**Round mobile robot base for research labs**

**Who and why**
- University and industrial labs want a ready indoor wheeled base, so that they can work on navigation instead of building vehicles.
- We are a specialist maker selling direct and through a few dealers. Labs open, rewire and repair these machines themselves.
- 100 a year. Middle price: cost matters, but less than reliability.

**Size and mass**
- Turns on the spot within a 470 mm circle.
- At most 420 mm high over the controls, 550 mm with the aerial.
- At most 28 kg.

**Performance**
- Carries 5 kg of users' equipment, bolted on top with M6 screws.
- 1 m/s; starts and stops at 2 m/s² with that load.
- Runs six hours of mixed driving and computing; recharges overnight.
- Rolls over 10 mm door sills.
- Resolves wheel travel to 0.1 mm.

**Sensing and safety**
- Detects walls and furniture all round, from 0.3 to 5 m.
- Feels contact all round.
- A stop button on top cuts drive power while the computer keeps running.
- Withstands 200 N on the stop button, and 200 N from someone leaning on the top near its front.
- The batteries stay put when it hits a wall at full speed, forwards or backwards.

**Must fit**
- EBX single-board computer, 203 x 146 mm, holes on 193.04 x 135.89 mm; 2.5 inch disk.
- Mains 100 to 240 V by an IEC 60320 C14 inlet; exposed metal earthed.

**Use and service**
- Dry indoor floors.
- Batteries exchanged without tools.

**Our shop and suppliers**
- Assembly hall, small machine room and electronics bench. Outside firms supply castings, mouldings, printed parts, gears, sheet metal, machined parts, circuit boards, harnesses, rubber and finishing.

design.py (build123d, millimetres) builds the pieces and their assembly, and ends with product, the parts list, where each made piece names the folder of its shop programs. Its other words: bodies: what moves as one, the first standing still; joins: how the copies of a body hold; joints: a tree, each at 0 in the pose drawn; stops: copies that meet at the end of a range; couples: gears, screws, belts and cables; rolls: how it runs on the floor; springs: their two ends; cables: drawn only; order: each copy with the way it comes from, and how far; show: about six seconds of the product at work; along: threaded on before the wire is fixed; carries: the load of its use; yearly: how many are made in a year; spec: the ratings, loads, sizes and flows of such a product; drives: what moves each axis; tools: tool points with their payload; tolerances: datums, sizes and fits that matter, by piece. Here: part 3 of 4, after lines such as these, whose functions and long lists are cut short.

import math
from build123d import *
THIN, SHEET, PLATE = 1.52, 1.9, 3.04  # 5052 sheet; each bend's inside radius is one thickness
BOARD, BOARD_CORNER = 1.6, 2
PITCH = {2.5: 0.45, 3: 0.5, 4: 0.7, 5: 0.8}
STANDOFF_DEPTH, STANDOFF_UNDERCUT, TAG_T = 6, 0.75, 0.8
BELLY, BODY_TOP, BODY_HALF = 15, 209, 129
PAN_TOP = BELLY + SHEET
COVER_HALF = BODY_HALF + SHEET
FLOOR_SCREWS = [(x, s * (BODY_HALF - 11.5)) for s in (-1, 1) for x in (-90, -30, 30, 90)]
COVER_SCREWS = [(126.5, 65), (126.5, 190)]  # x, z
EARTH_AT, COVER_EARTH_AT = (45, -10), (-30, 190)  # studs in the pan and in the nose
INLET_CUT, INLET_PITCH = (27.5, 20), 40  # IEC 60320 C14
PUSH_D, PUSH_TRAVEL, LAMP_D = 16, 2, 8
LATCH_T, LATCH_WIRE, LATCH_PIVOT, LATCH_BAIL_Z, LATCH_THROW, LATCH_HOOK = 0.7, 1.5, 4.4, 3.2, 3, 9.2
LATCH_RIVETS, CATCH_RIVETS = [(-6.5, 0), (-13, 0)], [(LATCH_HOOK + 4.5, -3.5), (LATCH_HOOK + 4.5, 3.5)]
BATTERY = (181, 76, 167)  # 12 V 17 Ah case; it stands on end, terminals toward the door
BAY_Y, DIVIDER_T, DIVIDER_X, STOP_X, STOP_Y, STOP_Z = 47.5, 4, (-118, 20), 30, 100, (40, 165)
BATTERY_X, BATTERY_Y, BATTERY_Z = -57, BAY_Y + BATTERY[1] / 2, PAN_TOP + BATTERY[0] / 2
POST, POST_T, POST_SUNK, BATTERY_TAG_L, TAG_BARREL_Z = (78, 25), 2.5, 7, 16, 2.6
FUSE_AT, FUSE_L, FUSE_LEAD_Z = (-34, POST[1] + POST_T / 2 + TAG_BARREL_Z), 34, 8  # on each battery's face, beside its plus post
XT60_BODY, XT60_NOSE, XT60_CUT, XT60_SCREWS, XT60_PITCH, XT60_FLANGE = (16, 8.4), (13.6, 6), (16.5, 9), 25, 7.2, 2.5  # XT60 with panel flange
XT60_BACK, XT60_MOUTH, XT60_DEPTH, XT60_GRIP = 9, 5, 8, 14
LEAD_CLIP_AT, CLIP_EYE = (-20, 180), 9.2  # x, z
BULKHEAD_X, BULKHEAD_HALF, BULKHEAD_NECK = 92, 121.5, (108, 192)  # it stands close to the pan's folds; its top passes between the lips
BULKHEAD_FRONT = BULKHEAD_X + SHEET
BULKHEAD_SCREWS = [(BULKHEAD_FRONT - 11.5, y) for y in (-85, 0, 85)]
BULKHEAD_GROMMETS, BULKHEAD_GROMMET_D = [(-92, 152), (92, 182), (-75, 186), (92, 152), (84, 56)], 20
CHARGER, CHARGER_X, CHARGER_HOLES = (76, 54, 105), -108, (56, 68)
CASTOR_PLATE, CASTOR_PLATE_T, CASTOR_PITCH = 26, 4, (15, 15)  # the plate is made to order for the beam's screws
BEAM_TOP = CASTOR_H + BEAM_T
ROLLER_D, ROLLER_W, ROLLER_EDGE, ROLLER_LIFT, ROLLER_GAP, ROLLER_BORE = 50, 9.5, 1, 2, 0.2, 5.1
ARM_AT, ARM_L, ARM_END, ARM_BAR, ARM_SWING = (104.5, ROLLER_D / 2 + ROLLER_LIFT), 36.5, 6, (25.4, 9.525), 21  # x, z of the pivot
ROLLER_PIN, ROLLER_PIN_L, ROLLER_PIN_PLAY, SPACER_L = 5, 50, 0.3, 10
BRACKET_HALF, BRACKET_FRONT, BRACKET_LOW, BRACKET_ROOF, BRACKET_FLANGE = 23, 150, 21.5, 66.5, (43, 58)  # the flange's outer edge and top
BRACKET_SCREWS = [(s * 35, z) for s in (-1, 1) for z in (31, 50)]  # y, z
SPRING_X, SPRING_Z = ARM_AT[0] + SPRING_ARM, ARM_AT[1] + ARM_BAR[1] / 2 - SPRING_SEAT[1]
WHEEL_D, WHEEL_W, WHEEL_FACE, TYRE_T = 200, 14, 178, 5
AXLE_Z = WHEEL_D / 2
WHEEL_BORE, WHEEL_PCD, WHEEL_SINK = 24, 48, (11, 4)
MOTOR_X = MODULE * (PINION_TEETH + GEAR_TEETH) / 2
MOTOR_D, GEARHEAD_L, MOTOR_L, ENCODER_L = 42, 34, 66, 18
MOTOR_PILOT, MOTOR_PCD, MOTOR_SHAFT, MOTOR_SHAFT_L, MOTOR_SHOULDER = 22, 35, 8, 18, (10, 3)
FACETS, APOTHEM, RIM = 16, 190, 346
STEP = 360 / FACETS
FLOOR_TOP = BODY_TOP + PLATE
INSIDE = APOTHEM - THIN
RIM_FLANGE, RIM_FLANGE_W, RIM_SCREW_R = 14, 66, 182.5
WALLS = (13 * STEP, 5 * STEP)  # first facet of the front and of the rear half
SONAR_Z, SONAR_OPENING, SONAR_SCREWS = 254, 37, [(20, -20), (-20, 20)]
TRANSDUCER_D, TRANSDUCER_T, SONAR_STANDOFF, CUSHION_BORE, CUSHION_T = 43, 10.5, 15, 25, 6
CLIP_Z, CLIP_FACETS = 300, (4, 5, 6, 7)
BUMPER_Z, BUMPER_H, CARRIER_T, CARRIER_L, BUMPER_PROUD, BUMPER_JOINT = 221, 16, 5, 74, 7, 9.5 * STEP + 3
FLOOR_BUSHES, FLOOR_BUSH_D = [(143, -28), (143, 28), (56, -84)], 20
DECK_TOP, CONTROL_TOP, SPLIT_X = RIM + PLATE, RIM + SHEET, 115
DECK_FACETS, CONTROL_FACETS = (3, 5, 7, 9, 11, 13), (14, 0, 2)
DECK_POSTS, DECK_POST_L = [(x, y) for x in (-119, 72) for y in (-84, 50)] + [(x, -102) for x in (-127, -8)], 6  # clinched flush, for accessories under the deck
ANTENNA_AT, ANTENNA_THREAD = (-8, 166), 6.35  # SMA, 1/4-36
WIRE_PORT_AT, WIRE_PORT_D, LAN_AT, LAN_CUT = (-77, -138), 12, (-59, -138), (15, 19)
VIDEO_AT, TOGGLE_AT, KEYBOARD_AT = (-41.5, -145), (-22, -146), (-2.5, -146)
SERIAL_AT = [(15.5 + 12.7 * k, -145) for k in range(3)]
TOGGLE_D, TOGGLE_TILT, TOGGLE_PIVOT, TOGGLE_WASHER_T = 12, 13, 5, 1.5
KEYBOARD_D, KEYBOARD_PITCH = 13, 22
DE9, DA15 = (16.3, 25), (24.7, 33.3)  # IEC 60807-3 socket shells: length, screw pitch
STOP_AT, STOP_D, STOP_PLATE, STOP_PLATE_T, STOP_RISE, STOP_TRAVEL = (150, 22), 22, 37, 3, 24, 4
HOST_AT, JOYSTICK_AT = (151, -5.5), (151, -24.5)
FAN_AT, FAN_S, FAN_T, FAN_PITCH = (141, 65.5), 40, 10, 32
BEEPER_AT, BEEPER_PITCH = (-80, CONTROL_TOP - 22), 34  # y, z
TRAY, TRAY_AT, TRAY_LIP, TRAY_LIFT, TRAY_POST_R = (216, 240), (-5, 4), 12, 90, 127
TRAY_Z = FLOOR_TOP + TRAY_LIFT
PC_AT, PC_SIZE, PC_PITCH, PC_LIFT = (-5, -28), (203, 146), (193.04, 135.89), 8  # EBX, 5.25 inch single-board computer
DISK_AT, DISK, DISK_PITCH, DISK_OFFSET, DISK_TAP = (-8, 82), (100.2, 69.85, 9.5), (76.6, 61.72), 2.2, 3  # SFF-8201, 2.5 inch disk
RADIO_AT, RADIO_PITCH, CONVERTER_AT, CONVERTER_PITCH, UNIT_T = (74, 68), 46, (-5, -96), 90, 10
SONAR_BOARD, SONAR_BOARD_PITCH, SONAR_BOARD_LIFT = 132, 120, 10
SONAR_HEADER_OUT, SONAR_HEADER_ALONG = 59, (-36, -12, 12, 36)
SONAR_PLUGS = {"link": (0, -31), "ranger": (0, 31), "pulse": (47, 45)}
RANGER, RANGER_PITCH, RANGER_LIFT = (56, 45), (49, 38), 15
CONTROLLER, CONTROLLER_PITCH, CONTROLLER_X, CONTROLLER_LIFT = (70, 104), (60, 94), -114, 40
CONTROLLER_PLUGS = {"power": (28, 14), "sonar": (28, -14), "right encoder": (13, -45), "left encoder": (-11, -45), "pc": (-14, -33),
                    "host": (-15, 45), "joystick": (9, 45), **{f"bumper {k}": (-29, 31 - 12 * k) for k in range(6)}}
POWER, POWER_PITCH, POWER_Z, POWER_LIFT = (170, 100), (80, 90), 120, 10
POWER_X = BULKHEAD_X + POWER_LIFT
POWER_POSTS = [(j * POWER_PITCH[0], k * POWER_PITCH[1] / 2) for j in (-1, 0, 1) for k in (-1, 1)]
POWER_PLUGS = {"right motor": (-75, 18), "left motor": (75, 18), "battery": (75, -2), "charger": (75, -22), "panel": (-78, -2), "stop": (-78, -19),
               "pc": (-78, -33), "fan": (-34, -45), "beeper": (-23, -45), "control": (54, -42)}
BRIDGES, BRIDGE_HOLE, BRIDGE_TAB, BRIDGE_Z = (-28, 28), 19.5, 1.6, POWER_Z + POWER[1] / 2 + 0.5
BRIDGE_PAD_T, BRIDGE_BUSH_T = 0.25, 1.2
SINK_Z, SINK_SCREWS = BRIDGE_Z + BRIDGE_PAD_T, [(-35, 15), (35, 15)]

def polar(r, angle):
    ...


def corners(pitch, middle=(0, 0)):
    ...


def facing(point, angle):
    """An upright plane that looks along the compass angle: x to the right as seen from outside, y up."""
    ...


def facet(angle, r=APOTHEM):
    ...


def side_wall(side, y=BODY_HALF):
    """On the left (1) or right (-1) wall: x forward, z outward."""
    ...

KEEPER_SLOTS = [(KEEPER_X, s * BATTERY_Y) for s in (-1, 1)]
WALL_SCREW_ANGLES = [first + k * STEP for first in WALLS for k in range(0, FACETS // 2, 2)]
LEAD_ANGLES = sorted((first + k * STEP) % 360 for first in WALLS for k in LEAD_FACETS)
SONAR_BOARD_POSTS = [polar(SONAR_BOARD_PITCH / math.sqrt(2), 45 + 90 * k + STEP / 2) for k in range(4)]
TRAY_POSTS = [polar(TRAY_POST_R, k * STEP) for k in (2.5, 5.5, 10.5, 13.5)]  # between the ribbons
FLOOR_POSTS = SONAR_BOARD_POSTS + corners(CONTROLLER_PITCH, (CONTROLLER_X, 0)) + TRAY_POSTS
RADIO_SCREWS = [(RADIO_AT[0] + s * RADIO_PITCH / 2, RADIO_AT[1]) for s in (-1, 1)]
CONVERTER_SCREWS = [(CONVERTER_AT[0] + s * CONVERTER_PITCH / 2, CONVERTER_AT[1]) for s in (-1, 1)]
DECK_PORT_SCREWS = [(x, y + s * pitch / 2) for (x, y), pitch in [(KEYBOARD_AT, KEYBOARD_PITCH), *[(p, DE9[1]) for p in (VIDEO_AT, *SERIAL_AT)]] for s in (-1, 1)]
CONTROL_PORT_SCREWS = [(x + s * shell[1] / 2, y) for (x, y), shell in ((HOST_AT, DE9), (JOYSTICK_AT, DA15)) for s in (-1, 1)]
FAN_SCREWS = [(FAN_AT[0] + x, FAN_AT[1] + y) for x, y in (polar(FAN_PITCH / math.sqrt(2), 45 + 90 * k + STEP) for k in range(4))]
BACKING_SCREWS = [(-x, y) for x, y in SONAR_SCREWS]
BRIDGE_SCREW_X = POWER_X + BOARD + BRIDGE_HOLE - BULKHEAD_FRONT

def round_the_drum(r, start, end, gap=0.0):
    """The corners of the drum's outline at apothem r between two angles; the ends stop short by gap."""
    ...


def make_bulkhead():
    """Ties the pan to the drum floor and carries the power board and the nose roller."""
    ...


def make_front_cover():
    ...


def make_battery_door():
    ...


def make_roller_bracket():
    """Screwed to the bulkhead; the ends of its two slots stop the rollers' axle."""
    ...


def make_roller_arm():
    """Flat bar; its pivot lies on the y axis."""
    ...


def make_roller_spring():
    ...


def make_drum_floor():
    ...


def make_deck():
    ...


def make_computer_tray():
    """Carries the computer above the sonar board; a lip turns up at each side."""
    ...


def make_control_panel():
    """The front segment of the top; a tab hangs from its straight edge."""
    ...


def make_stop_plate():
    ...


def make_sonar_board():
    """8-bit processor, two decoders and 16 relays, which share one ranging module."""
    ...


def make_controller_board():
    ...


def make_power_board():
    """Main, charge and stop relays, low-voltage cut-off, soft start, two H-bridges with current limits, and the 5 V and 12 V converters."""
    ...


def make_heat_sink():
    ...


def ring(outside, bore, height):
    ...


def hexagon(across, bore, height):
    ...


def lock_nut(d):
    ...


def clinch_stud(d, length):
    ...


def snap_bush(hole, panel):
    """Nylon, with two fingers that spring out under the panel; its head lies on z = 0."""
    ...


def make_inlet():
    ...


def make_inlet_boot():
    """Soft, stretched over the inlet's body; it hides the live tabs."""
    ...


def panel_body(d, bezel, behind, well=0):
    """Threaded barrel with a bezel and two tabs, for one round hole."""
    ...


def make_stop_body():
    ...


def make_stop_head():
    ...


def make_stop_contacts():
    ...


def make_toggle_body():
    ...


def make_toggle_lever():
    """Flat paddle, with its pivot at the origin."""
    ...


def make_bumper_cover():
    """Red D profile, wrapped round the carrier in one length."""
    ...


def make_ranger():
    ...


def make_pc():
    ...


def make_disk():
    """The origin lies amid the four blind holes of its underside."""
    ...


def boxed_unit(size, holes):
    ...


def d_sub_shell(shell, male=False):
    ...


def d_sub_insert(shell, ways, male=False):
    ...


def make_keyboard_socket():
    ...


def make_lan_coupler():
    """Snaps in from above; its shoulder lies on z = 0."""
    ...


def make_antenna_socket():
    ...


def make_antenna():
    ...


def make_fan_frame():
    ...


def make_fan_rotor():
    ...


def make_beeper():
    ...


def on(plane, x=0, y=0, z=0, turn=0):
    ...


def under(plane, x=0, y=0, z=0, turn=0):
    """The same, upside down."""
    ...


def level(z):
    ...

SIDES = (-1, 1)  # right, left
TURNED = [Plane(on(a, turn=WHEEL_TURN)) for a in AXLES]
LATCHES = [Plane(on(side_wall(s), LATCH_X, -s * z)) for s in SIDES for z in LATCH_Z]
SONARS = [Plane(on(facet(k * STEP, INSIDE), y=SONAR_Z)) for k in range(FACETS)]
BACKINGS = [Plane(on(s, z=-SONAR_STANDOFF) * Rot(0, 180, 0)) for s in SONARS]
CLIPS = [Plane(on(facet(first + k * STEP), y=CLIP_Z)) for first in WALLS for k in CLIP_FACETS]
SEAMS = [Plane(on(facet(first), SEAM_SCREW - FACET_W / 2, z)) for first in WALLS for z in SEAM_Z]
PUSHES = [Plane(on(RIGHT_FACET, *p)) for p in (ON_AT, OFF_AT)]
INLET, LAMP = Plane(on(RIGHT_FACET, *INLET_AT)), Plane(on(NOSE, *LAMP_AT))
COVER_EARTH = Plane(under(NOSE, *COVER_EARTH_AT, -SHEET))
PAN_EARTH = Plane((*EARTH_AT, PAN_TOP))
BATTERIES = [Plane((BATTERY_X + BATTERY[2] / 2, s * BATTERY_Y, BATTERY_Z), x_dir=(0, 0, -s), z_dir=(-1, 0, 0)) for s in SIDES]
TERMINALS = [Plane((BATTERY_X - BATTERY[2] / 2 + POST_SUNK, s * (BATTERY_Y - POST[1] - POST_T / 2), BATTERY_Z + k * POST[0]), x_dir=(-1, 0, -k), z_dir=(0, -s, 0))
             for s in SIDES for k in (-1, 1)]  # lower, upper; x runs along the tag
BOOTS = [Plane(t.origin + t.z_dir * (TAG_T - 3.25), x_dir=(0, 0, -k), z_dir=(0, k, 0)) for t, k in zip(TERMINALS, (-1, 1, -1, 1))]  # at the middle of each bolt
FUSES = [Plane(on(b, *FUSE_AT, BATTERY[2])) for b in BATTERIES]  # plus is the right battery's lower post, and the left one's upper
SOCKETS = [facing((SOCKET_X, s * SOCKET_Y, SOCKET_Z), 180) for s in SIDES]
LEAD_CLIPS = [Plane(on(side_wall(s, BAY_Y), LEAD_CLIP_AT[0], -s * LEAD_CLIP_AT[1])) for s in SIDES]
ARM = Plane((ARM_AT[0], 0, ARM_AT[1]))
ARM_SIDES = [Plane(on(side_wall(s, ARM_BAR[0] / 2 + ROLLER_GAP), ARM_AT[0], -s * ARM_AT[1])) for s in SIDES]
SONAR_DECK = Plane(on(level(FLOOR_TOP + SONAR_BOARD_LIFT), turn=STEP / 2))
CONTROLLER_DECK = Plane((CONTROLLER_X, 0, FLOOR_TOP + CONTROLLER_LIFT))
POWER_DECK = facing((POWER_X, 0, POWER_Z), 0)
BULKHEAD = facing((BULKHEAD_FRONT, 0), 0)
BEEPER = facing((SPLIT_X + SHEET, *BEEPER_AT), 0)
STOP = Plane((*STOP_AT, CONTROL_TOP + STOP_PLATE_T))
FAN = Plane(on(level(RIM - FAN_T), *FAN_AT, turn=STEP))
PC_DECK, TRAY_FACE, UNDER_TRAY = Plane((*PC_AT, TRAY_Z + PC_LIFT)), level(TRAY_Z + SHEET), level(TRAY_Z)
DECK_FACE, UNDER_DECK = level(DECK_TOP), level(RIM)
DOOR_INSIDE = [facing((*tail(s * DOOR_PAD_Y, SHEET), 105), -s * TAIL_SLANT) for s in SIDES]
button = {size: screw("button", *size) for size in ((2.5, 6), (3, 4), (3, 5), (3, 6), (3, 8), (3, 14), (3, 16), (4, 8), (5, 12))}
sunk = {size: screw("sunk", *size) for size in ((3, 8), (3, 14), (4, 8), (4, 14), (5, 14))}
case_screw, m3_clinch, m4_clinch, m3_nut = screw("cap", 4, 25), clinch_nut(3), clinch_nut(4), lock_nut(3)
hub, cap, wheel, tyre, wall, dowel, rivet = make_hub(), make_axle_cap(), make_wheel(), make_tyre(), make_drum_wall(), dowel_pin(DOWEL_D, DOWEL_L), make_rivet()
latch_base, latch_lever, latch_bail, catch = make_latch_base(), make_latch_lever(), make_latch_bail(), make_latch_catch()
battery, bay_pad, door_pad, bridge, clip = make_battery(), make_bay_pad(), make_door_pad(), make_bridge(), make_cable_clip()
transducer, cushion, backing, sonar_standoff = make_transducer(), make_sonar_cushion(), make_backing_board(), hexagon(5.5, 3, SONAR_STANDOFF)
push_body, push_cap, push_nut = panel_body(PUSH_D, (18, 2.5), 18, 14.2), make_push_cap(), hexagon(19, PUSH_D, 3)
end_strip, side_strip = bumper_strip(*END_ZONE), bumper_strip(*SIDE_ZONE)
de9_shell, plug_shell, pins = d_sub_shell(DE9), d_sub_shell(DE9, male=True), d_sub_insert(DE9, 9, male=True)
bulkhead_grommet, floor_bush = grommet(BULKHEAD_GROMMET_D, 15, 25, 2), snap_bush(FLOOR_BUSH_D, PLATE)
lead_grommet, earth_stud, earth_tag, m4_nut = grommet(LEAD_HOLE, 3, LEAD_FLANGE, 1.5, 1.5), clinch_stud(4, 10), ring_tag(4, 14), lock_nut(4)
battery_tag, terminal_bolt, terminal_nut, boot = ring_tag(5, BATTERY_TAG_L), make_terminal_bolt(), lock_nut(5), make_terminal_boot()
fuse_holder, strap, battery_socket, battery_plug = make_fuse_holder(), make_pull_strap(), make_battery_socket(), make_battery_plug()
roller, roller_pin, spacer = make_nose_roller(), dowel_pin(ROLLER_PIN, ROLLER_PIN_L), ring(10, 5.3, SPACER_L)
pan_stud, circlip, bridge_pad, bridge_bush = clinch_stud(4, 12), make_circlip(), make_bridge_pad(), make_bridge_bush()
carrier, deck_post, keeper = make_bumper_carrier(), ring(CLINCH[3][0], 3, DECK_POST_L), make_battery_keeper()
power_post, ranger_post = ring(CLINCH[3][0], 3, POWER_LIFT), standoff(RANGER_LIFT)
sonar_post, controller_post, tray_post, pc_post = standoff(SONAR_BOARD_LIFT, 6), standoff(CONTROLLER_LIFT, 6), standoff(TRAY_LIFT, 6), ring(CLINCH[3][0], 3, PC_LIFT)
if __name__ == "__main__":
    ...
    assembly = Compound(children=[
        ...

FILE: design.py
        *[on(t, z=WHEEL_FACE - WHEEL_W) * tyre for t in TURNED],  # Tyre
        *[on(t, *polar(WHEEL_PCD / 2, 120 * k), WHEEL_FACE - WHEEL_SINK[1]) * button[5, 12] for t in TURNED for k in range(3)],  # Wheel screw
        Location() * make_bulkhead(),  # Bulkhead-1
        *[under(level(BODY_TOP - SHEET), *p) * m4_clinch for p in BULKHEAD_SCREWS],  # Bulkhead nut
        *[on(BULKHEAD, *p) * bulkhead_grommet for p in BULKHEAD_GROMMETS],  # Bulkhead grommet
        Location() * make_roller_bracket(),  # Roller bracket-1
        *[on(BULKHEAD, *p, SHEET) * m4_clinch for p in BRACKET_SCREWS],  # Bracket nut
        *[under(BULKHEAD, *p, -SHEET) * button[4, 8] for p in BRACKET_SCREWS],  # Bracket screw
        under(level(BRACKET_ROOF + SHEET), SPRING_X) * clinch_stud(6, 12),  # Spring stud-1
        under(level(BRACKET_ROOF), SPRING_X) * lock_nut(6),  # Spring nut-1
        on(level(SPRING_Z), SPRING_X) * make_roller_spring(),  # Roller spring-1
        on(ARM) * make_roller_arm(),  # Roller arm-1
        *[on(ARM, x, -ROLLER_PIN_L / 2) * Rot(-90, 0, 0) * roller_pin for x in (0, ARM_L)],  # Roller pin
        *[on(p, z=-ROLLER_GAP / 2) * spacer for p in ARM_SIDES],  # Pivot spacer
        *[on(p, ARM_L) * roller for p in ARM_SIDES],  # Nose roller
        *[on(POWER_DECK, *p, -POWER_LIFT) * power_post for p in POWER_POSTS],  # Power board post
        on(POWER_DECK) * make_power_board(),  # Power board-1
        *[on(POWER_DECK, *p, BOARD) * button[3, 6] for p in POWER_POSTS],  # Power board screw
        *[on(POWER_DECK, x, BRIDGE_Z - POWER_Z, BOARD) * bridge for x in BRIDGES],  # H-bridge
        *[on(level(BRIDGE_Z), BULKHEAD_FRONT + BRIDGE_SCREW_X, y) * bridge_pad for y in BRIDGES],  # Bridge pad
        *[under(level(BRIDGE_Z - BRIDGE_TAB), BULKHEAD_FRONT + BRIDGE_SCREW_X, y) * bridge_bush for y in BRIDGES],  # Bridge bush
        Location((BULKHEAD_FRONT, 0, SINK_Z)) * make_heat_sink(),  # Heat sink-1
        *[under(BULKHEAD, y, SINK_Z + z, -SHEET) * button[4, 8] for y, z in SINK_SCREWS],  # Sink screw
        *[under(level(BRIDGE_Z - BRIDGE_TAB - BRIDGE_BUSH_T), BULKHEAD_FRONT + BRIDGE_SCREW_X, y) * button[3, 8] for y in BRIDGES],  # Bridge screw
        Location() * make_front_cover(),  # Front cover-1
        *[on(side_wall(s, COVER_HALF), x, -s * z) * button[4, 8] for s in SIDES for x, z in COVER_SCREWS],  # Cover screw
        on(COVER_EARTH, z=-SHEET) * earth_stud,  # Earth stud-2
        on(COVER_EARTH, turn=180) * earth_tag,  # Earth tag-3
        on(COVER_EARTH, z=TAG_T, turn=90) * earth_tag,  # Earth tag-4
        on(COVER_EARTH, z=2 * TAG_T) * m4_nut,  # Earth nut-2
        on(INLET) * make_inlet(),  # Mains inlet-1
        on(INLET) * make_inlet_boot(),  # Inlet boot-1

        *[under(INLET, s * INLET_PITCH / 2, 0, -SHEET) * m3_clinch for s in SIDES],  # Inlet nut
        *[on(INLET, s * INLET_PITCH / 2, 0, 3) * sunk[3, 8] for s in SIDES],  # Inlet screw
        *[on(p) * push_body for p in PUSHES],  # Push switch
        on(PUSHES[0], z=-3.5) * push_cap,  # On button-1
        on(PUSHES[1], z=-3.5) * push_cap,  # Off button-1
        *[under(p, z=-SHEET) * push_nut for p in PUSHES],  # Push switch nut
        on(LAMP) * panel_body(LAMP_D, (10, 3), 14),  # Power lamp-1
        under(LAMP, z=-SHEET) * hexagon(10, LAMP_D, 2.5),  # Power lamp nut-1
        *[on(p) * battery for p in BATTERIES],  # Battery
        *[on(p) * battery_tag for p in TERMINALS],  # Battery tag
        *[on(p, z=TAG_T) * terminal_bolt for p in TERMINALS],  # Terminal bolt
        *[under(p, z=-POST_T) * terminal_nut for p in TERMINALS],  # Terminal nut
        *[on(p) * boot for p in BOOTS],  # Terminal boot
        *[on(p) * fuse_holder for p in FUSES],  # Fuse holder
        *[on(p, z=XT60_MOUTH) * battery_plug for p in SOCKETS],  # Battery plug
        *[on(level(PAN_TOP + BATTERY[0]), BATTERY_X - BATTERY[2] / 2, s * BATTERY_Y) * strap for s in SIDES],  # Pull strap
        *[on(facing((*p, PAN_TOP), 180)) * keeper for p in KEEPER_SLOTS],  # Battery keeper
        Location() * make_battery_door(),  # Battery door-1
        *[on(p, turn=90) * door_pad for p in DOOR_INSIDE],  # Door pad
        *[on(p) * latch_base for p in LATCHES],  # Latch base
        *[on(p) * latch_lever for p in LATCHES],  # Latch lever
        *[on(p) * latch_bail for p in LATCHES],  # Latch bail
        *[on(p, *r, LATCH_T) * rivet for p in LATCHES for r in LATCH_RIVETS],  # Latch rivet
        Location((0, 0, BODY_TOP)) * make_drum_floor(),  # Drum floor-1
        *[on(level(FLOOR_TOP), *p) * button[4, 8] for p in FLOOR_SCREWS + BULKHEAD_SCREWS],  # Floor screw
        *[on(level(FLOOR_TOP), *p) * floor_bush for p in FLOOR_BUSHES],  # Floor bush
        *[under(level(BODY_TOP), *p) * m3_clinch for p in FLOOR_POSTS],  # Post nut
        *[Rot(0, 0, first) * wall for first in WALLS],  # Drum wall
        *[on(level(FLOOR_TOP + THIN), *polar(RIM_SCREW_R, a)) * m4_clinch for a in WALL_SCREW_ANGLES],  # Foot nut
        *[under(level(BODY_TOP), *polar(RIM_SCREW_R, a)) * sunk[4, 8] for a in WALL_SCREW_ANGLES],  # Wall screw
        *[under(level(RIM - THIN), *polar(RIM_SCREW_R, k * STEP)) * m4_clinch for k in DECK_FACETS],  # Deck nut
        *[under(level(RIM - THIN), *polar(RIM_SCREW_R, k * STEP)) * m3_clinch for k in CONTROL_FACETS],  # Panel nut
        *[under(p, z=-2 * THIN) * m3_clinch for p in SEAMS],  # Seam nut
        *[on(p) * button[3, 5] for p in SEAMS],  # Seam screw
        *[under(p, z=-THIN) * clip for p in CLIPS],  # Cable clip
        *[on(p) * button[3, 5] for p in CLIPS],  # Clip screw
        *[on(facet(a), y=BUMPER_Z) * lead_grommet for a in LEAD_ANGLES],  # Lead grommet
        *[on(s) * transducer for s in SONARS],  # Transducer
        *[on(b, z=-CUSHION_T) * cushion for b in BACKINGS],  # Sonar cushion
        *[under(s, *p) * sonar_standoff for s in SONARS for p in SONAR_SCREWS],  # Sonar standoff
        *[on(s, *p, THIN) * button[3, 8] for s in SONARS for p in SONAR_SCREWS],  # Sonar screw
        *[on(b) * backing for b in BACKINGS],  # Backing board
        *[on(b, *p, BOARD) * button[3, 8] for b in BACKINGS for p in BACKING_SCREWS],  # Backing screw
        *[on(facet(k * STEP), y=BUMPER_Z) * carrier for k in range(FACETS)],  # Bumper carrier
        *[on(level(BUMPER_Z), turn=a) * end_strip for a in (0, 180)],  # End bumper strip
        *[way(level(BUMPER_Z), turn=a) * side_strip for a in (0, 180) for way in (on, under)],  # Side bumper strip
        Location((0, 0, BUMPER_Z)) * make_bumper_cover(),  # Bumper cover-1
        *[on(level(FLOOR_TOP), *p) * sonar_post for p in SONAR_BOARD_POSTS],  # Sonar board post
        on(SONAR_DECK) * make_sonar_board(),  # Sonar board-1
        *[on(level(FLOOR_TOP + SONAR_BOARD_LIFT + BOARD), *p) * button[3, 6] for p in SONAR_BOARD_POSTS],  # Sonar board screw
        *[on(SONAR_DECK, *p, BOARD) * ranger_post for p in corners(RANGER_PITCH)],  # Ranger post
        *[under(SONAR_DECK, *p) * button[3, 6] for p in corners(RANGER_PITCH)],  # Ranger screw
        on(SONAR_DECK, z=BOARD + RANGER_LIFT) * make_ranger(),  # Ranging module-1
        *[on(SONAR_DECK, *p, 2 * BOARD + RANGER_LIFT) * button[3, 6] for p in corners(RANGER_PITCH)],  # Ranger screw
        *[on(CONTROLLER_DECK, *p, -CONTROLLER_LIFT) * controller_post for p in corners(CONTROLLER_PITCH)],  # Controller post
        on(CONTROLLER_DECK) * make_controller_board(),  # Controller board-1
        *[on(CONTROLLER_DECK, *p, BOARD) * button[3, 6] for p in corners(CONTROLLER_PITCH)],  # Controller screw
        *[on(level(FLOOR_TOP), *p) * tray_post for p in TRAY_POSTS],  # Tray post
        Location() * make_computer_tray(),  # Computer tray-1
        *[on(TRAY_FACE, *p) * button[3, 6] for p in TRAY_POSTS],  # Tray screw
        *[under(UNDER_TRAY, *p) * m3_clinch for p in RADIO_SCREWS],  # Tray nut
        *[on(TRAY_FACE, *p) * m3_clinch for p in CONVERTER_SCREWS],  # Tray nut
        on(TRAY_FACE, *DISK_AT) * make_disk(),  # Disk-1
        *[under(UNDER_TRAY, *p) * button[3, 4] for p in corners(DISK_PITCH, DISK_AT)],  # Disk screw
        on(TRAY_FACE, *RADIO_AT) * boxed_unit((54, 38), [(s * RADIO_PITCH / 2, 0) for s in SIDES]),  # Radio-1
        under(UNDER_TRAY, *CONVERTER_AT) * boxed_unit((100, 28), [(s * CONVERTER_PITCH / 2, 0) for s in SIDES]),  # PC converter-1
        *[on(TRAY_FACE, *p, UNIT_T) * button[3, 14] for p in RADIO_SCREWS],  # Unit screw
        *[under(UNDER_TRAY, *p, -UNIT_T) * button[3, 14] for p in CONVERTER_SCREWS],  # Unit screw
        *[on(PC_DECK, *p, -PC_LIFT) * pc_post for p in corners(PC_PITCH)],  # PC post
        on(PC_DECK) * make_pc(),  # PC-1
        *[on(PC_DECK, *p, BOARD) * button[3, 6] for p in corners(PC_PITCH)],  # PC screw
        Location() * make_control_panel(),  # Control panel-1
        *[on(level(CONTROL_TOP), *polar(RIM_SCREW_R, k * STEP)) * button[3, 6] for k in CONTROL_FACETS],  # Panel screw
        on(STOP, z=-STOP_PLATE_T) * make_stop_plate(),  # Stop plate-1
        on(STOP) * make_stop_body(),  # Stop button body-1
        on(STOP) * make_stop_head(),  # Stop button head-1
        under(UNDER_DECK, *STOP_AT) * ring(29, STOP_D, 6),  # Stop button nut-1
        on(STOP, z=-15, turn=90) * make_stop_contacts(),  # Stop button contacts-1
        on(UNDER_DECK, *HOST_AT, turn=180) * de9_shell,  # D socket shell-1
        on(UNDER_DECK, *HOST_AT, turn=180) * d_sub_insert(DE9, 9),  # Host insert-1
        on(UNDER_DECK, *JOYSTICK_AT, turn=180) * d_sub_shell(DA15),  # Joystick shell-1
        on(UNDER_DECK, *JOYSTICK_AT, turn=180) * d_sub_insert(DA15, 15),  # Joystick insert-1
        *[on(level(CONTROL_TOP), *p) * button[2.5, 6] for p in CONTROL_PORT_SCREWS],  # Port screw
        on(FAN) * make_fan_frame(),  # Fan frame-1
        on(FAN) * make_fan_rotor(),  # Fan rotor-1
        *[on(level(CONTROL_TOP), *p) * button[3, 16] for p in FAN_SCREWS],  # Fan screw
        *[under(level(RIM - FAN_T), *p) * m3_nut for p in FAN_SCREWS],  # Fan nut
        on(BEEPER) * make_beeper(),  # Beeper-1
        *[under(BEEPER, s * BEEPER_PITCH / 2, 0, -SHEET) * button[3, 8] for s in SIDES],  # Beeper screw
        *[on(BEEPER, s * BEEPER_PITCH / 2, 0, 2) * m3_nut for s in SIDES],  # Beeper nut
        on(UNDER_DECK) * make_deck(),  # Deck-1
        *[on(DECK_FACE, *polar(RIM_SCREW_R, k * STEP)) * sunk[4, 8] for k in DECK_FACETS],  # Deck screw
        *[under(DECK_FACE, *p) * deck_post for p in DECK_POSTS],  # Deck post
        on(DECK_FACE, *WIRE_PORT_AT) * snap_bush(WIRE_PORT_D, PLATE),  # Deck bush-1
        on(DECK_FACE, *LAN_AT) * make_lan_coupler(),  # Network coupler-1
        on(UNDER_DECK, *VIDEO_AT, turn=90) * de9_shell,  # D socket shell-2
        *[on(UNDER_DECK, *p, turn=90) * plug_shell for p in SERIAL_AT],  # D plug shell
        on(UNDER_DECK, *VIDEO_AT, turn=90) * d_sub_insert(DE9, 9),  # Video insert-1
        on(UNDER_DECK, *SERIAL_AT[0], turn=90) * pins,  # Console insert-1
        *[on(UNDER_DECK, *p, turn=90) * pins for p in SERIAL_AT[1:]],  # Serial insert
        on(UNDER_DECK, *KEYBOARD_AT, turn=90) * make_keyboard_socket(),  # Keyboard socket-1
        *[on(DECK_FACE, *p) * button[2.5, 6] for p in DECK_PORT_SCREWS],  # Port screw
        on(UNDER_DECK, *TOGGLE_AT, turn=90) * make_toggle_body(),  # Toggle body-1
        on(UNDER_DECK, *TOGGLE_AT, TOGGLE_PIVOT, 90) * Rot(0, -TOGGLE_TILT, 0) * make_toggle_lever(),  # Toggle lever-1
        on(DECK_FACE, *TOGGLE_AT) * ring(24, TOGGLE_D + 0.3, TOGGLE_WASHER_T),  # Toggle washer-1
        on(DECK_FACE, *TOGGLE_AT, TOGGLE_WASHER_T) * ring(16, TOGGLE_D, 2.5),  # Toggle nut-1
        on(UNDER_DECK, *ANTENNA_AT) * make_antenna_socket(),  # Antenna socket-1
        on(DECK_FACE, *ANTENNA_AT) * hexagon(13, ANTENNA_THREAD, 5),  # Antenna nut-1
        on(DECK_FACE, *ANTENNA_AT, 5.5) * make_antenna(),  # Antenna-1
    ])


# ---- Pieces
def made(folder, material, finish, **more):
    return {"folder": folder, "material": material, "finish": finish, **more}


def bought(name, material, finish, grams, *threads, **more):
    return {"bought": name, "material": material, "finish": finish, "grams": grams, **({"threads": list(threads)} if threads else {}), **more}


def thread(d, start, end, at=(0, 0), male=False, pitch=None):
    return {"male": male, "d": d, "pitch": pitch or PITCH[d], "from": [*at, start], "to": [*at, end]}


def standard(name, finish, *pieces):
    return {piece: {"bought": name, "finish": finish} for piece in pieces}


def post(name, grams, length, stud):
    return bought(name, "brass", "nickel plated", grams, thread(3, length, length - STANDOFF_DEPTH), thread(3, -STANDOFF_UNDERCUT, -stud, male=True))


SHEET_ALLOY, BAR_ALLOY = "aluminium 5052-H32", "aluminium 6061-T6"
POWDER, ANODISED, BLACK, ZINC = "#1b1b1d paint", "#242427 anodised", "blackened steel", "zinc steel"
GEARMOTOR = "DC servo gear motor 42 mm, 24 V 50 W 2.7 A 4000 rpm, planetary 6:1, 0.65 N m, 500-line encoder"
CASTOR_UNIT, LATCH = "twin-wheel castor 50, 58 high, tapped plate 26 x 26, 40 kg", "toggle latch 30 x 12, wire bail, 150 N"
STOP_UNIT = "emergency stop button 22 mm, 40 mm low head, twist release, 1 NC, 3 A"
TOGGLE, PUSH = "toggle switch M12, on-off, DPST, 10 A, paddle lever", "push switch 16 mm, momentary, changeover, 3 A"
FAN_UNIT, D9_PLUG = "axial fan 40 x 40 x 10, 12 V 1 W, 11 m3/h", "D-subminiature plug, shell E, M2.5 inserts"
D9, D15 = "D-subminiature socket, shell E, M2.5 inserts", "D-subminiature socket, shell A, M2.5 inserts"
LAMP_UNIT, ANTENNA_JACK = "pilot lamp 8 mm, green LED, 24 V 0.3 W", "SMA bulkhead socket"
pieces = {
    "Chassis": made("chassis", SHEET_ALLOY, POWDER),
    "Left divider": made("left_divider", SHEET_ALLOY, "aluminium"),
    "Right divider": made("right_divider", SHEET_ALLOY, "aluminium"),
    "Bulkhead": made("bulkhead", SHEET_ALLOY, "aluminium"),
    "Front cover": made("front_cover", SHEET_ALLOY, POWDER),
    "Battery door": made("battery_door", SHEET_ALLOY, POWDER),
    "Battery keeper": made("battery_keeper", "structural steel S355", POWDER),
    "Castor beam": made("castor_beam", BAR_ALLOY, ANODISED),
    "Bay pad": made("bay_pad", "foam", "dark grey foam"),
    "Door pad": made("door_pad", "foam", "dark grey foam"),
    "Roller bracket": made("roller_bracket", SHEET_ALLOY, ANODISED),
    "Roller arm": made("roller_arm", BAR_ALLOY, "aluminium"),
    "Nose roller": made("nose_roller", "acetal (POM)", "black plastic"),
    "Roller spring": made("roller_spring", "spring steel", "steel"),
    "Motor plate": made("motor_plate", BAR_ALLOY, ANODISED),
    "Gear case": made("gear_case", BAR_ALLOY, ANODISED),
    "Axle": made("axle", "steel C45", "steel"),
    "Wheel gear": made("wheel_gear", "steel C45", "steel"),
    "Pinion": made("pinion", "alloy steel 42CrMo4", "steel"),
    "Hub": made("hub", BAR_ALLOY, ANODISED),
    "Axle cap": made("axle_cap", BAR_ALLOY, ANODISED),
    "Wheel": made("wheel", BAR_ALLOY, ANODISED),
    "Tyre": made("tyre", "rubber NR", "#2c2f30 rubber"),
    "Drum floor": made("drum_floor", SHEET_ALLOY, ANODISED),
    "Drum wall": made("drum_wall", SHEET_ALLOY, POWDER),
    "Sonar cushion": made("sonar_cushion", "foam", "dark grey foam"),
    "Bumper carrier": made("bumper_carrier", "rubber EPDM", "black rubber"),
    "Deck": made("deck", SHEET_ALLOY, ANODISED),
    "Control panel": made("control_panel", SHEET_ALLOY, ANODISED),
    "Computer tray": made("computer_tray", SHEET_ALLOY, "aluminium"),
    "Stop plate": made("stop_plate", "acetal (POM)", "black plastic"),
    "Heat sink": made("heat_sink", "aluminium 6063-T6", "aluminium"),
    "Backing board": made("backing_board", "FR4", "green"),
    "Sonar board": made("sonar_board", "FR4", "green"),
    "Controller board": made("controller_board", "FR4", "green"),
    "Power board": made("power_board", "FR4", "green"),
    "Gearhead": bought(GEARMOTOR, "steel", "steel", 230, *[thread(4, 0, -8, polar(MOTOR_PCD / 2, 45 + 90 * k)) for k in range(4)]),
    "Motor": bought(GEARMOTOR, "steel", BLACK, 350),
    "Encoder": bought(GEARMOTOR, "PBT-GF30", "black plastic", 25),
    "Motor shaft": bought(GEARMOTOR, "steel C45", "steel", 13),
    "Pinion circlip": bought("shaft circlip DIN 471 8 x 0.8, groove 7.6 x 0.9", "spring steel", "blackened spring steel", 0.235, flexible=True),
    "Pivot spacer": bought("round spacer M5 x 10, bore 5.3, outside 10, nylon", "PA6", "black plastic", 0.644),
    **standard("BEARING 6901", "steel", "Bearing outer ring", "Bearing inner ring"),
    "Gear key": bought("parallel key DIN6885 A 4 x 4 x 8, steel C45", "steel C45", "bright steel", 0.9),
    "Hub key": bought("parallel key DIN6885 A 4 x 4 x 14, steel C45", "steel C45", "bright steel", 1.6),
    "Castor plate": bought(CASTOR_UNIT, "zinc steel", BLACK, 29, *[thread(3, 0, -CASTOR_PLATE_T, p) for p in corners(CASTOR_PITCH)]),
    "Castor hood": bought(CASTOR_UNIT, "PA6", "black plastic", 26),
    "Castor wheel": bought(CASTOR_UNIT, "PA6", "#28292b plastic", 17),
    "Latch base": bought(LATCH, "zinc steel", "nickel plated", 1),
    "Latch lever": bought(LATCH, "zinc steel", "nickel plated", 1.6),
    "Latch bail": bought(LATCH, "spring steel", "nickel plated", 0.6, flexible=True),
    "Latch catch": bought("catch plate for toggle latch 30, 12 wide, 200 N", "zinc steel", "nickel plated", 0.7),
    "Battery": bought("sealed lead-acid AGM battery 12 V 17 Ah, 181 x 76 x 167", "ABS", "dark grey plastic", 6000),
    "Charger": bought("lead-acid charger, enclosed, 100-240 V in, 29.4 V 4 A out, then 27.6 V float, fused", "aluminium", "aluminium", 520),
    "Mains inlet": bought("IEC appliance inlet C14, 10 A, screwed, 4.8 mm tabs", "PA6", "black plastic", 12),
    "Inlet boot": bought("insulating rubber boot for a C14 inlet", "rubber", "black rubber", 5, flexible=True),
    "Battery tag": bought("crimp ring tag M5, 2.5 mm2", "copper", "tinned", 1.3),
    "Terminal boot": bought("insulating rubber boot for an M5 battery post", "rubber", "black rubber", 2, flexible=True),
    "Fuse holder": bought("in-line blade fuse holder, self-adhesive, 2.5 mm2 leads, with 15 A 32 V fuse", "PA6", "black plastic", 9),
    "Battery socket": bought("XT60 panel connector with flange, 2 pins, 30 A", "PA6", "yellow plastic", 5),
    "Battery plug": bought("XT60 cable plug with sheath, 2 sunk contacts, 30 A", "PA6", "yellow plastic", 4),
    "Pull strap": bought("self-adhesive pull strap with loop, webbing 25 x 1", "fabric", "black fabric", 3, flexible=True),
    "Earth tag": bought("crimp ring tag M4, 1.5 mm2", "copper", "tinned", 0.8),
    "Push switch": bought(PUSH, "PA6", "black plastic", 6, thread(PUSH_D, 0, -10, male=True, pitch=1)),
    "On button": bought(PUSH, "PC", "#8c8a7c plastic", 1.5),
    "Off button": bought(PUSH, "PC", "#c0281e plastic", 1.5),
    "Push switch nut": bought(PUSH, "brass", "nickel plated", 2.5, thread(PUSH_D, 0, 3, pitch=1)),
    "Power lamp": bought(LAMP_UNIT, "PC", "green plastic", 2, thread(LAMP_D, 0, -10, male=True, pitch=0.75)),
    "Power lamp nut": bought(LAMP_UNIT, "brass", "nickel plated", 0.7, thread(LAMP_D, 0, 2.5, pitch=0.75)),
    "H-bridge": bought("LMD18200T H-bridge, 55 V, 3 A, 6 A peak, TO-220-11", "copper", "black plastic", 6),
    "Bridge pad": bought("insulating thermal pad for TO-220-11, 22 x 20 x 0.25", "silicone", "grey rubber", 0.2),
    "Bridge bush": bought("insulating shoulder bush M3 for TO-220", "PPS-GF40", "black plastic", 0.05),
    "Transducer": bought("electrostatic ultrasonic transducer 43 mm, 49.4 kHz, 600 series", "steel", "#a8874a paint", 8),
    "Ranging module": bought("sonar ranging module 6500 series, 5 V 0.5 W", "FR4", "#b08d57 plastic", 22),
    "End bumper strip": bought("pressure-sensing tape switch 10 x 4, 225 long, 24 V", "TPE", "grey plastic", 12),
    "Side bumper strip": bought("pressure-sensing tape switch 10 x 4, 185 long, 24 V", "TPE", "grey plastic", 10),
    "Bumper cover": bought("safety-edge cover profile 16 x 7, red, 1245 long", "rubber EPDM", "#c81e14 rubber", 100),
    "Stop button body": bought(STOP_UNIT, "PA6", "black plastic", 12, thread(STOP_D, -0.5, -15, male=True, pitch=1.5)),
    "Stop button head": bought(STOP_UNIT, "PA6", "#d8201c plastic", 12),
    "Stop button nut": bought(STOP_UNIT, "PA6", "grey plastic", 2, thread(STOP_D, 0, 6, pitch=1.5)),
    "Stop button contacts": bought(STOP_UNIT, "PA6", "grey plastic", 17),
    "Toggle body": bought(TOGGLE, "brass", "nickel plated", 24, thread(TOGGLE_D, 0.5, 8.5, male=True, pitch=1)),
    "Toggle lever": bought(TOGGLE, "PC", "#d9780f plastic", 1),
    "Toggle washer": bought(TOGGLE, "steel", "nickel plated", 4),
    "Toggle nut": bought(TOGGLE, "brass", "nickel plated", 2, thread(TOGGLE_D, 0, 2.5, pitch=1)),
    "D socket shell": bought(D9, "steel", "tinned", 4, *[thread(2.5, 0, -4.5, (s * DE9[1] / 2, 0)) for s in SIDES]),
    "Host insert": bought(D9, "PBT-GF30", "#1f6fc4 plastic", 2),
    "D plug shell": bought(D9_PLUG, "steel", "tinned", 4, *[thread(2.5, 0, -4.5, (s * DE9[1] / 2, 0)) for s in SIDES]),
    "Console insert": bought(D9_PLUG, "PBT-GF30", "#1f6fc4 plastic", 2),
    "Serial insert": bought(D9_PLUG, "PBT-GF30", "#c9b98f plastic", 2),
    "Video insert": bought(D9, "PBT-GF30", "black plastic", 2),
    "Joystick shell": bought(D15, "steel", "tinned", 5, *[thread(2.5, 0, -4.5, (s * DA15[1] / 2, 0)) for s in SIDES]),
    "Joystick insert": bought(D15, "PBT-GF30", "black plastic", 3),
    "Keyboard socket": bought("mini-DIN 6 panel socket with flange", "steel", "nickel plated", 6, *[thread(2.5, 0, -3, (s * KEYBOARD_PITCH / 2, 0)) for s in SIDES]),
    "Network coupler": bought("RJ45 snap-in panel coupler", "ABS", "black plastic", 7),
    "Antenna socket": bought(ANTENNA_JACK, "brass", "nickel plated", 6, thread(ANTENNA_THREAD, 0.5, 13, male=True, pitch=0.706)),
    "Antenna nut": bought(ANTENNA_JACK, "brass", "nickel plated", 4, thread(ANTENNA_THREAD, 0, 5, pitch=0.706)),
    "Antenna": bought("whip antenna 2.4 GHz, 140 long, SMA", "ABS", "black plastic", 16, thread(ANTENNA_THREAD, 0, 5, pitch=0.706)),
    "Fan frame": bought(FAN_UNIT, "PBT-GF30", "black plastic", 10),
    "Fan rotor": bought(FAN_UNIT, "PBT-GF30", "dark grey plastic", 7),
    "Beeper": bought("piezo beeper 24 mm with flange, 12 V 0.1 W", "ABS", "black plastic", 7),
    "PC": bought("5.25 inch single-board computer, 5 V 15 W", "FR4", "#1e6b3a plastic", 420),
    "Disk": bought("2.5 inch hard disk, 9.5 high, 5 V 2 W", "aluminium", "aluminium", 130, *[thread(3, 0, DISK_TAP, p) for p in corners(DISK_PITCH)]),
    "Radio": bought("wireless network module 2.4 GHz, 5 V 1.5 W", "steel", "tinned", 40),
    "PC converter": bought("DC-DC converter, enclosed, 18-36 V in, 5 V 6 A out", "aluminium", "black paint", 70),
    "Bulkhead grommet": bought("rubber grommet for a 20 mm hole, 20 x 15, 2 mm panel", "rubber", "black rubber", 2, flexible=True),
    "Floor bush": bought("nylon snap bush for a 20 mm hole, 3 mm panel", "PA6", "black plastic", 1.5),
    "Deck bush": bought("nylon snap bush for a 12 mm hole, 3 mm panel", "PA6", "black plastic", 0.8),
    "Lead grommet": bought("rubber grommet for a 5 mm hole, 5 x 3, 1.5 mm panel", "rubber", "black rubber", 0.19, flexible=True),
    **{clip: bought("nylon cable saddle 6 mm with M3 insert", "PA6", "white plastic", 1.5, thread(3, 0, 5)) for clip in ("Cable clip", "Lead clip")},
    "Sonar standoff": bought("hexagon standoff M3 x 15, female-female, 5.5 across flats, nylon", "PA6", "white plastic", 0.35, thread(3, 0, SONAR_STANDOFF)),
    "Ranger post": bought("hexagon standoff M3 x 15, female-female, 5.5 across flats, brass", "brass", "nickel plated", 2.64, thread(3, 0, RANGER_LIFT / 2), thread(3, RANGER_LIFT, RANGER_LIFT / 2)),
    "Sonar board post": post("male-female hexagon standoff M3 x 10 + 6, 5.5 across flats, brass", 2.23, SONAR_BOARD_LIFT, 6),
    "Controller post": post("male-female hexagon standoff M3 x 40 + 6, 5.5 across flats, brass", 8.91, CONTROLLER_LIFT, 6),
    "Tray post": post("male-female hexagon standoff M3 x 90 + 6, 5.5 across flats, brass", 20, TRAY_LIFT, 6),
    **standard("STANDOFF M3x6", ZINC, "Deck post"),
    **standard("STANDOFF M3x8", ZINC, "PC post"),
    **standard("STANDOFF M3x10", ZINC, "Power board post"),
    **standard("CLINCH M4", ZINC, "Lip nut", "Case nut", "Cover nut", "Bracket nut", "Bulkhead nut", "Foot nut", "Deck nut"),
    **standard("STUD M4x10", BLACK, "Earth stud"),
    **standard("STUD M4x12", BLACK, "Pan stud"),
    **standard("STUD M6x12", ZINC, "Spring stud"),
    **standard("CLINCH M3", ZINC, "Inlet nut", "Panel nut", "Seam nut", "Post nut", "Tray nut"),
    **standard("RIVET 2x2.6", "aluminium", "Catch rivet", "Latch rivet"),
    **standard("ISO2338 4x14", "steel", "Dowel"),
    **standard("ISO2338 5x50", "steel", "Roller pin"),
    **standard("ISO10511 M3", ZINC, "Fan nut", "Beeper nut"),
    **standard("ISO10511 M4", ZINC, "Earth nut", "Pan nut"),
    **standard("ISO7040 M5", ZINC, "Terminal nut"),
    **standard("ISO7040 M6", ZINC, "Spring nut"),
    **standard("ISO4017 M5x10", ZINC, "Terminal bolt"),
    **standard("ISO4762 M4x25", BLACK, "Case screw"),
    **standard("ISO7380 M2.5x6", ZINC, "Port screw"),
    **standard("ISO7380 M3x4", ZINC, "Disk screw"),
    **standard("ISO7380 M3x5", BLACK, "Seam screw"),
    **standard("ISO7380 M3x5", ZINC, "Clip screw"),
    **standard("ISO7380 M3x6", ZINC, "Power board screw", "Socket screw", "Sonar board screw", "Ranger screw", "Controller screw", "Panel screw", "Tray screw", "PC screw"),
    **standard("ISO7380 M3x8", BLACK, "Sonar screw"),
    **standard("ISO7380 M3x8", ZINC, "Backing screw", "Beeper screw", "Bridge screw"),
    **standard("ISO7380 M3x14", ZINC, "Unit screw"),
    **standard("ISO7380 M3x16", BLACK, "Fan screw"),
    **standard("ISO7380 M4x8", BLACK, "Charger screw", "Bracket screw", "Sink screw", "Cover screw", "Floor screw"),
    **standard("ISO7380 M5x12", BLACK, "Wheel screw"),
    **standard("ISO10642 M3x8", BLACK, "Lead clip screw", "Inlet screw"),
    **standard("ISO10642 M3x14", BLACK, "Castor screw"),
    **standard("ISO10642 M4x8", BLACK, "Deck screw", "Wall screw"),
    **standard("ISO10642 M4x14", BLACK, "Beam screw", "Motor screw"),
    **standard("ISO10642 M5x14", BLACK, "Axle screw"),
}


# ---- Wiring
# Mains   100-240 V, 1.3 A: inlet > charger, which has its own fuse; earth runs inlet > stud in the front cover > stud in the pan > charger.
# Battery 24 V, 17 Ah: each battery has a 15 A fuse at its plus post and a 30 A plug; their sockets are in series > 23 A plug > main relay K1, on 2.5 mm2.
#         Neither pole touches the frame. The grey switch latches K1; the red one drops it, and so does the cut-off at 21.3 V; the lamp shows it.
# Charge  29.4 V, 4 A, then 27.6 V: charger > diode > relay K2 > 24 V. K2 moves with K1, so it charges while the robot is on.
#         A live charger feeds the grey switch too, which so starts a flat robot, and it keeps the drives off.
# 24 V    after K1, 14 A at most: stop relay, both converters, and through a 1.85 A resettable fuse and the toggle the PC's converter (0.9 A).
# Motor   24 V after stop relay K3 and a soft-start transistor: one H-bridge a motor, on 1 mm2 leads, limited to 5.8 A at first and to 2.8 A after half a second.
#         The stop button opens K3's coil and clears a latch that holds the transistor and both bridges on; only the controller sets it again.
#         When K3 drops, it lays 2.2 ohms across this rail, and the motors brake through the bridges' diodes.
# 12 V    3 A converter: fan (0.08 A) and beeper (0.01 A, switched by the controller).
# 5 V     3 A converter > control lead > controller (0.5 A) > both encoders, joystick, and by the link lead the sonar board and ranging module.
# PC 5 V  6 A converter under the tray: PC, disk and radio; the PC talks to the controller by the serial lead.
# Inputs  each encoder to a timer of the controller, each bumper strip to a pin of it; motor currents, battery, charger and K3's contact by the control lead;
#         each transducer by its ribbon to a relay of the sonar board, and these by the pulse lead (400 V) to the ranging module.
def cable(d, finish, *route):
    """A lead on the frame, straight from corner to corner, with each corner rounded to four diameters."""
    points = [Vector(p) for p in route]
    ways = [(b - a).normalized() for a, b in zip(points, points[1:])]
    lengths = [(b - a).length for a, b in zip(points, points[1:])]
    cuts = [0, *[4 * d * math.tan(math.radians(a.get_angle(b)) / 2) for a, b in zip(ways, ways[1:])], 0]
    through = []
    for k, (way, length) in enumerate(zip(ways, lengths)):
        fit = min(1, (length - 0.2) / max(cuts[k] + cuts[k + 1], 0.1))
        through += [(points[k] + way * cuts[k] * fit, way), (points[k + 1] - way * cuts[k + 1] * fit, way)]
    return {"d": d, "finish": finish, "through": [["frame", [round(v, 2) for v in p], [round(v, 3) for v in way]] for p, way in through]}


def spot(plane, x, y, z):
    return plane.from_local_coords((x, y, z))


def plug(plane, place, out, across=0, up=0):
    """Out of a header's pin, square to its board, as far as out."""
    return [spot(plane, place[0] + across, place[1] + up, z) for z in (BOARD + 8, out)]


def power(name, out=36, **pin):
    return plug(POWER_DECK, POWER_PLUGS[name], out, **pin)


def controller(name, out=28):
    return plug(CONTROLLER_DECK, CONTROLLER_PLUGS[name], out)[::-1]


def panel_lead(pin, plane, x, depth, out):
    """From a tab behind the front cover to its pin of the panel plug, by a loop that lets the cover come off."""
    end = power("panel", out, up=XH_PITCH * (pin - 3.5))[::-1]
    behind = spot(plane, x, 0, -depth - 8)
    bight = [(110 + 5 * pin, y, 66) for y in (-110, -97)]
    return cable(1.4, RED if pin % 2 else DARK, spot(plane, x, 0, -depth), behind, *bight, (end[0].X, end[0].Y - 12, end[0].Z), *end)


def riser(k, dx, dy, top):
    """Up through a bush of the drum floor."""
    x, y = FLOOR_BUSHES[k]
    return [(x + dx, y + dy, 188), (x + dx, y + dy, top)]


def battery_lead(k):
    """Out of a tag's barrel, to where it turns along the battery's face."""
    return [spot(TERMINALS[k], along, 0, TAG_BARREL_Z) for along in (BATTERY_TAG_L - 2, (POST_SUNK + FUSE_LEAD_Z) * math.sqrt(2))]


def socket_pin(n, pole, *outs):
    """In line with the plus (1) or minus (-1) contact of a battery's socket."""
    return [spot(SOCKETS[n], -pole * XT60_PITCH / 2, 0, out) for out in outs]


def pigtail(n, pole, z, *start):
    """Along the battery's face to the height z, inward, and up behind the charger into the plug."""
    lane, end = socket_pin(n, pole, XT60_MOUTH + XT60_GRIP + 12.5, XT60_MOUTH + XT60_GRIP)
    return cable(3, dict(POLES)[pole], *start, (start[-1].X, start[-1].Y, z), (lane.X, lane.Y, z), lane, end)


def main_lead(n, pole):
    """From a socket forward through the clip on its divider."""
    return [*socket_pin(n, pole, -XT60_BACK, -XT60_BACK - 20), *[spot(LEAD_CLIPS[n], x, 0, -DIVIDER_T - CLIP_EYE) for x in (-30, 20)]]

def forward(k, dy, dz):
    """From behind, through a grommet of the bulkhead."""
    y, z = BULKHEAD_GROMMETS[k]
    return [(BULKHEAD_X - 20, y + dy, z + dz), (BULKHEAD_X + 20, y + dy, z + dz)]


def sonar_header(k, along=0):
    """Where sonar k's ribbon plugs into the sonar board."""
    side, n = divmod((k + 1) % FACETS, 4)
    place = Vector(SONAR_HEADER_OUT, SONAR_HEADER_ALONG[n] + along).rotate(Axis.Z, 90 * side)
    return place.X, place.Y


def bumper_lead(k, angle):
    """Along the floor, inside the sonars, and up behind the controller."""
    lane = min(k, 5 - k)
    end, low = 156 + 8 * lane if angle < 180 else 204 - 8 * lane, FLOOR_TOP + 4 + 2 * lane
    count = int(abs(end - angle) // 20) + 1
    floor = [(*polar(TRAY_POST_R + 8 + 4 * lane, angle + (end - angle) * j / count), low) for j in range(count + 1)]
    behind = (CONTROLLER_X - CONTROLLER[0] / 2 - 3, CONTROLLER_PLUGS[f"bumper {k}"][1] - 2.5 * (k == 3))
    way = [(*polar(170, angle), BUMPER_Z)] + floor * (angle != 180)
    return cable(1.6, GREY, (*polar(APOTHEM + CARRIER_T, angle), BUMPER_Z), *way, (*behind, BUMPER_Z), (*behind, CONTROLLER_DECK.origin.Z + 24), *controller(f"bumper {k}", 24))


def along_clips(first, dz):
    return [(p.X, p.Y, CLIP_Z + dz) for p in round_the_drum(INSIDE - 9.2, first - STEP / 2, first + 3.5 * STEP)]


def to_pc(x, y):
    """Down into a header of the computer."""
    return plug(PC_DECK, (x, y), 28)[::-1]


def port_lead(at, depth, x):
    """From a socket under the deck, by a loop that lets the deck be lifted."""
    low = TRAY_Z - 20
    return cable(3, GREY, (*at, RIM - depth), (*at, low), (PC_AT[0] + x, -122, low), spot(PC_DECK, x, -92, 28), *to_pc(x, -64))


RED, DARK, GREY, EARTH = "red plastic", "black plastic", "grey plastic", "green plastic"
BRUSH_Y, ENCODER_Y = BODY_HALF - GEARHEAD_L - MOTOR_L + 5, BODY_HALF - GEARHEAD_L - MOTOR_L - ENCODER_L / 2
CHARGER_FACE = CHARGER_X + CHARGER[0] / 2 + 8
XH_PITCH, MINI_FIT_PITCH, MEGA_FIT_PITCH, VH_PITCH, PH_PITCH, RIBBON_W = 2.5, 5.5, 5.7, 3.96, 2, 10.16
POLES = ((1, RED), (-1, DARK))
cables = [
    *[lead for n, plus, minus, z in ((0, 0, 1, 140), (1, 3, 2, 90)) for lead in (
        cable(3, RED, *battery_lead(plus), spot(FUSES[n], -FUSE_L / 2, 0, FUSE_LEAD_Z)),
        pigtail(n, 1, BATTERY_Z, spot(FUSES[n], FUSE_L / 2, 0, FUSE_LEAD_Z)), pigtail(n, -1, z, *battery_lead(minus)))],
    cable(3, DARK, *socket_pin(0, 1, -XT60_BACK, -XT60_BACK - 16), *socket_pin(1, -1, -XT60_BACK - 16, -XT60_BACK)),  # series link
    cable(3, RED, *main_lead(1, 1), (30, 35, 180), (44, 92, 184), *forward(1, 0, 2), (134, 84, 160), (140, 75, 146), *power("battery", 50, up=MEGA_FIT_PITCH / 2)[::-1]),
    cable(3, DARK, *main_lead(0, -1), (36, -35, 174), (40, 35, 174), (50, 90, 179), *forward(1, 0, -3), (141, 93, 165), (146, 90, 115), *power("battery", 44, up=-MEGA_FIT_PITCH / 2)[::-1]),
    cable(3.5, DARK, (CHARGER_FACE, 0, BEAM_TOP + 85), (-25, 0, BEAM_TOP + 85), (10, 24, 120), (14, 24, 50), (52, 50, 50), *forward(4, -2, -3), (140, 76, 66), *power("charger")[::-1]),
    # the mains and earth leads hang in a bight behind the bulkhead, which pays out when the front cover is drawn off
    cable(5, DARK, spot(INLET, 0, -2, -24), spot(INLET, 0, -2, -36), (102, -73, 184), (60, -73, 184), (20, -20, 184), (20, -20, 45), (-25, -4, 45), (-25, 0, BEAM_TOP + 25), (CHARGER_FACE, 0, BEAM_TOP + 25)),
    cable(2.4, EARTH, spot(INLET, 0, 2, -24), spot(INLET, 0, 3, -38), (118, -62, 194), (154, -56, COVER_EARTH_AT[1]), spot(COVER_EARTH, -18, 0, 2.1), spot(COVER_EARTH, -12, 0, 2.1)),
    cable(2.4, EARTH, spot(COVER_EARTH, 0, 12, TAG_T + 2.1), spot(COVER_EARTH, 0, 26, TAG_T + 2.1), (146, -46, 200), (120, -70, 200), *forward(2, -2, 3)[::-1], (20, -26, 192), (-50, -16, 192),
          (-50, -16, 130), (30, -8, 100), (EARTH_AT[0] - 12, EARTH_AT[1] + 32, 50), (EARTH_AT[0], EARTH_AT[1] + 32, PAN_TOP + 2.1), spot(PAN_EARTH, 0, 12, 2.1)),
    cable(2.4, EARTH, spot(PAN_EARTH, -12, 0, TAG_T + 2.1), spot(PAN_EARTH, -70, 0, TAG_T + 2.1), (-40, -7, 40), (-40, -7, BEAM_TOP + 25), (CHARGER_FACE, -7, BEAM_TOP + 25)),
    # the motor and encoder leads have slack enough to bring their plugs out through the side wall
    *[cable(2.4, colour, (MOTOR_X + 2 * pole, s * BRUSH_Y, AXLE_Z + 24), (MOTOR_X + 2 * pole, s * BRUSH_Y, 162 + 3 * pole), (46, s * 66, 162 + 3 * pole), (46, s * 110, 152 + 3 * pole),
            *forward(k, 0, 3 * pole), (POWER_X + 30 + 2 * pole, s * 88, 152 + 3 * pole), *power(name, 30 + 2 * pole, up=pole * MINI_FIT_PITCH / 2)[::-1])
      for s, k, name in ((-1, 0, "right motor"), (1, 3, "left motor")) for pole, colour in POLES],
    *[cable(3, GREY, (MOTOR_X, s * ENCODER_Y, AXLE_Z + 21), (MOTOR_X, s * ENCODER_Y, 150), (2, s * 10, 150), (2, s * 10, 200), (44 + 2 * s, -30 + 4 * s, 200), (44 + 2 * s, -60 + 4 * s, 194),
            *riser(2, 0, 2.5 * s, 286 + 3 * s), *controller(name, 33 + 3 * s))
      for s, name in ((-1, "right encoder"), (1, "left encoder"))],
    *[panel_lead(2 * k + j + 1, plane, (2 * j - 1) * apart, depth, out) for k, (plane, apart, depth, out) in enumerate(((PUSHES[0], 4, 24, 16), (PUSHES[1], 4, 24, 19), (LAMP, 2, 20, 32))) for j in (0, 1)],
    *[cable(1.6, RED, *power("stop", 47 - 2 * s, up=1.5 * s * XH_PITCH), (149 - 2 * s, -22, 130), *riser(0, 1 - 2 * s, 4, 280), (126 - 2 * s, 66 - 2 * s, 280), spot(STOP, -13 * s, 0, -66), spot(STOP, -13 * s, 0, -43)) for s in SIDES],
    cable(4.5, GREY, *power("control", 44), *riser(1, 0, -3, 296), *controller("power", 42)),  # 16 cores
    cable(4, GREY, *controller("sonar", 26)[::-1], spot(SONAR_DECK, *SONAR_PLUGS["link"], 56), spot(SONAR_DECK, *SONAR_PLUGS["link"], BOARD + 8)),  # 8 cores
    cable(3, GREY, spot(SONAR_DECK, 0, 18, RANGER_LIFT + 2 * BOARD + 7), spot(SONAR_DECK, 0, 14, 44), spot(SONAR_DECK, 0, 35, 44), spot(SONAR_DECK, *SONAR_PLUGS["ranger"], BOARD + 8)),
    cable(3, RED, spot(SONAR_DECK, 0, -17, RANGER_LIFT + 2 * BOARD + 6), spot(SONAR_DECK, 0, -17, 46), *plug(SONAR_DECK, SONAR_PLUGS["pulse"], 46)[::-1]),  # 2 cores
    *[cable(1.2, colour, *power("fan", 54 + pole, across=(pole - 1) * XH_PITCH / 2), (152 + pole, 34, 130), *riser(1, pole, 3, 262), (112 + pole, 98 + pole, 262), spot(FAN, pole, -14, -24), spot(FAN, pole, -14, 0)) for pole, colour in POLES],
    *[cable(1.2, colour, *power("beeper", 36, across=-pole * PH_PITCH / 2), (139, -24 - pole, 150), *riser(0, -5, 2 - pole, 280 - 2 * pole), (118 + 2 * pole, -112 + pole, 280 - 2 * pole), spot(BEEPER, -2 * pole, -26 - pole, 8), spot(BEEPER, -2 * pole, -12, 8))
      for pole, colour in POLES],
    cable(4, DARK, *power("pc", 40), (156, -44, 104), (153, -42, 160), *riser(0, 1, -3, 268), (90, -100, 268), (40, -40, 268), (TOGGLE_AT[0] + 5, TOGGLE_AT[1], 280), (TOGGLE_AT[0] + 5, TOGGLE_AT[1], RIM - 28)),  # with the deck's service loop
    cable(3, DARK, (TOGGLE_AT[0] - 5, TOGGLE_AT[1], RIM - 28), (TOGGLE_AT[0] - 5, TOGGLE_AT[1], 274), (TOGGLE_AT[0] - 5, CONVERTER_AT[1], 274), (TOGGLE_AT[0] - 5, CONVERTER_AT[1], TRAY_Z - UNIT_T)),
    cable(3, RED, (CONVERTER_AT[0] - 50, CONVERTER_AT[1] + 8, TRAY_Z - 5), (-124, -74, TRAY_Z - 5), spot(PC_DECK, -119, -35, 28), *to_pc(-94, -35)),
    *[port_lead(*lead) for lead in ((LAN_AT, 22 - PLATE, -52), (VIDEO_AT, 9, -34), (KEYBOARD_AT, 16.5 - PLATE, -5), *[(p, 9, 20 + 13 * k) for k, p in enumerate(SERIAL_AT)])],
    cable(4, GREY, (DISK_AT[0] + 10, DISK_AT[1] - 10, TRAY_Z + SHEET + UNIT_T), spot(PC_DECK, 10, 102, 28), *to_pc(10, 65)),
    cable(3, GREY, (RADIO_AT[0], RADIO_AT[1] - 10, TRAY_Z + SHEET + UNIT_T), spot(PC_DECK, 79, 88, 28), *to_pc(94, -20)),
    cable(2.5, DARK, (*ANTENNA_AT, RIM - 12), (*ANTENNA_AT, 312), (30, 150, 312), (RADIO_AT[0], 108, 338), (RADIO_AT[0], RADIO_AT[1] + 10, 338), (RADIO_AT[0], RADIO_AT[1] + 10, TRAY_Z + SHEET + UNIT_T)),
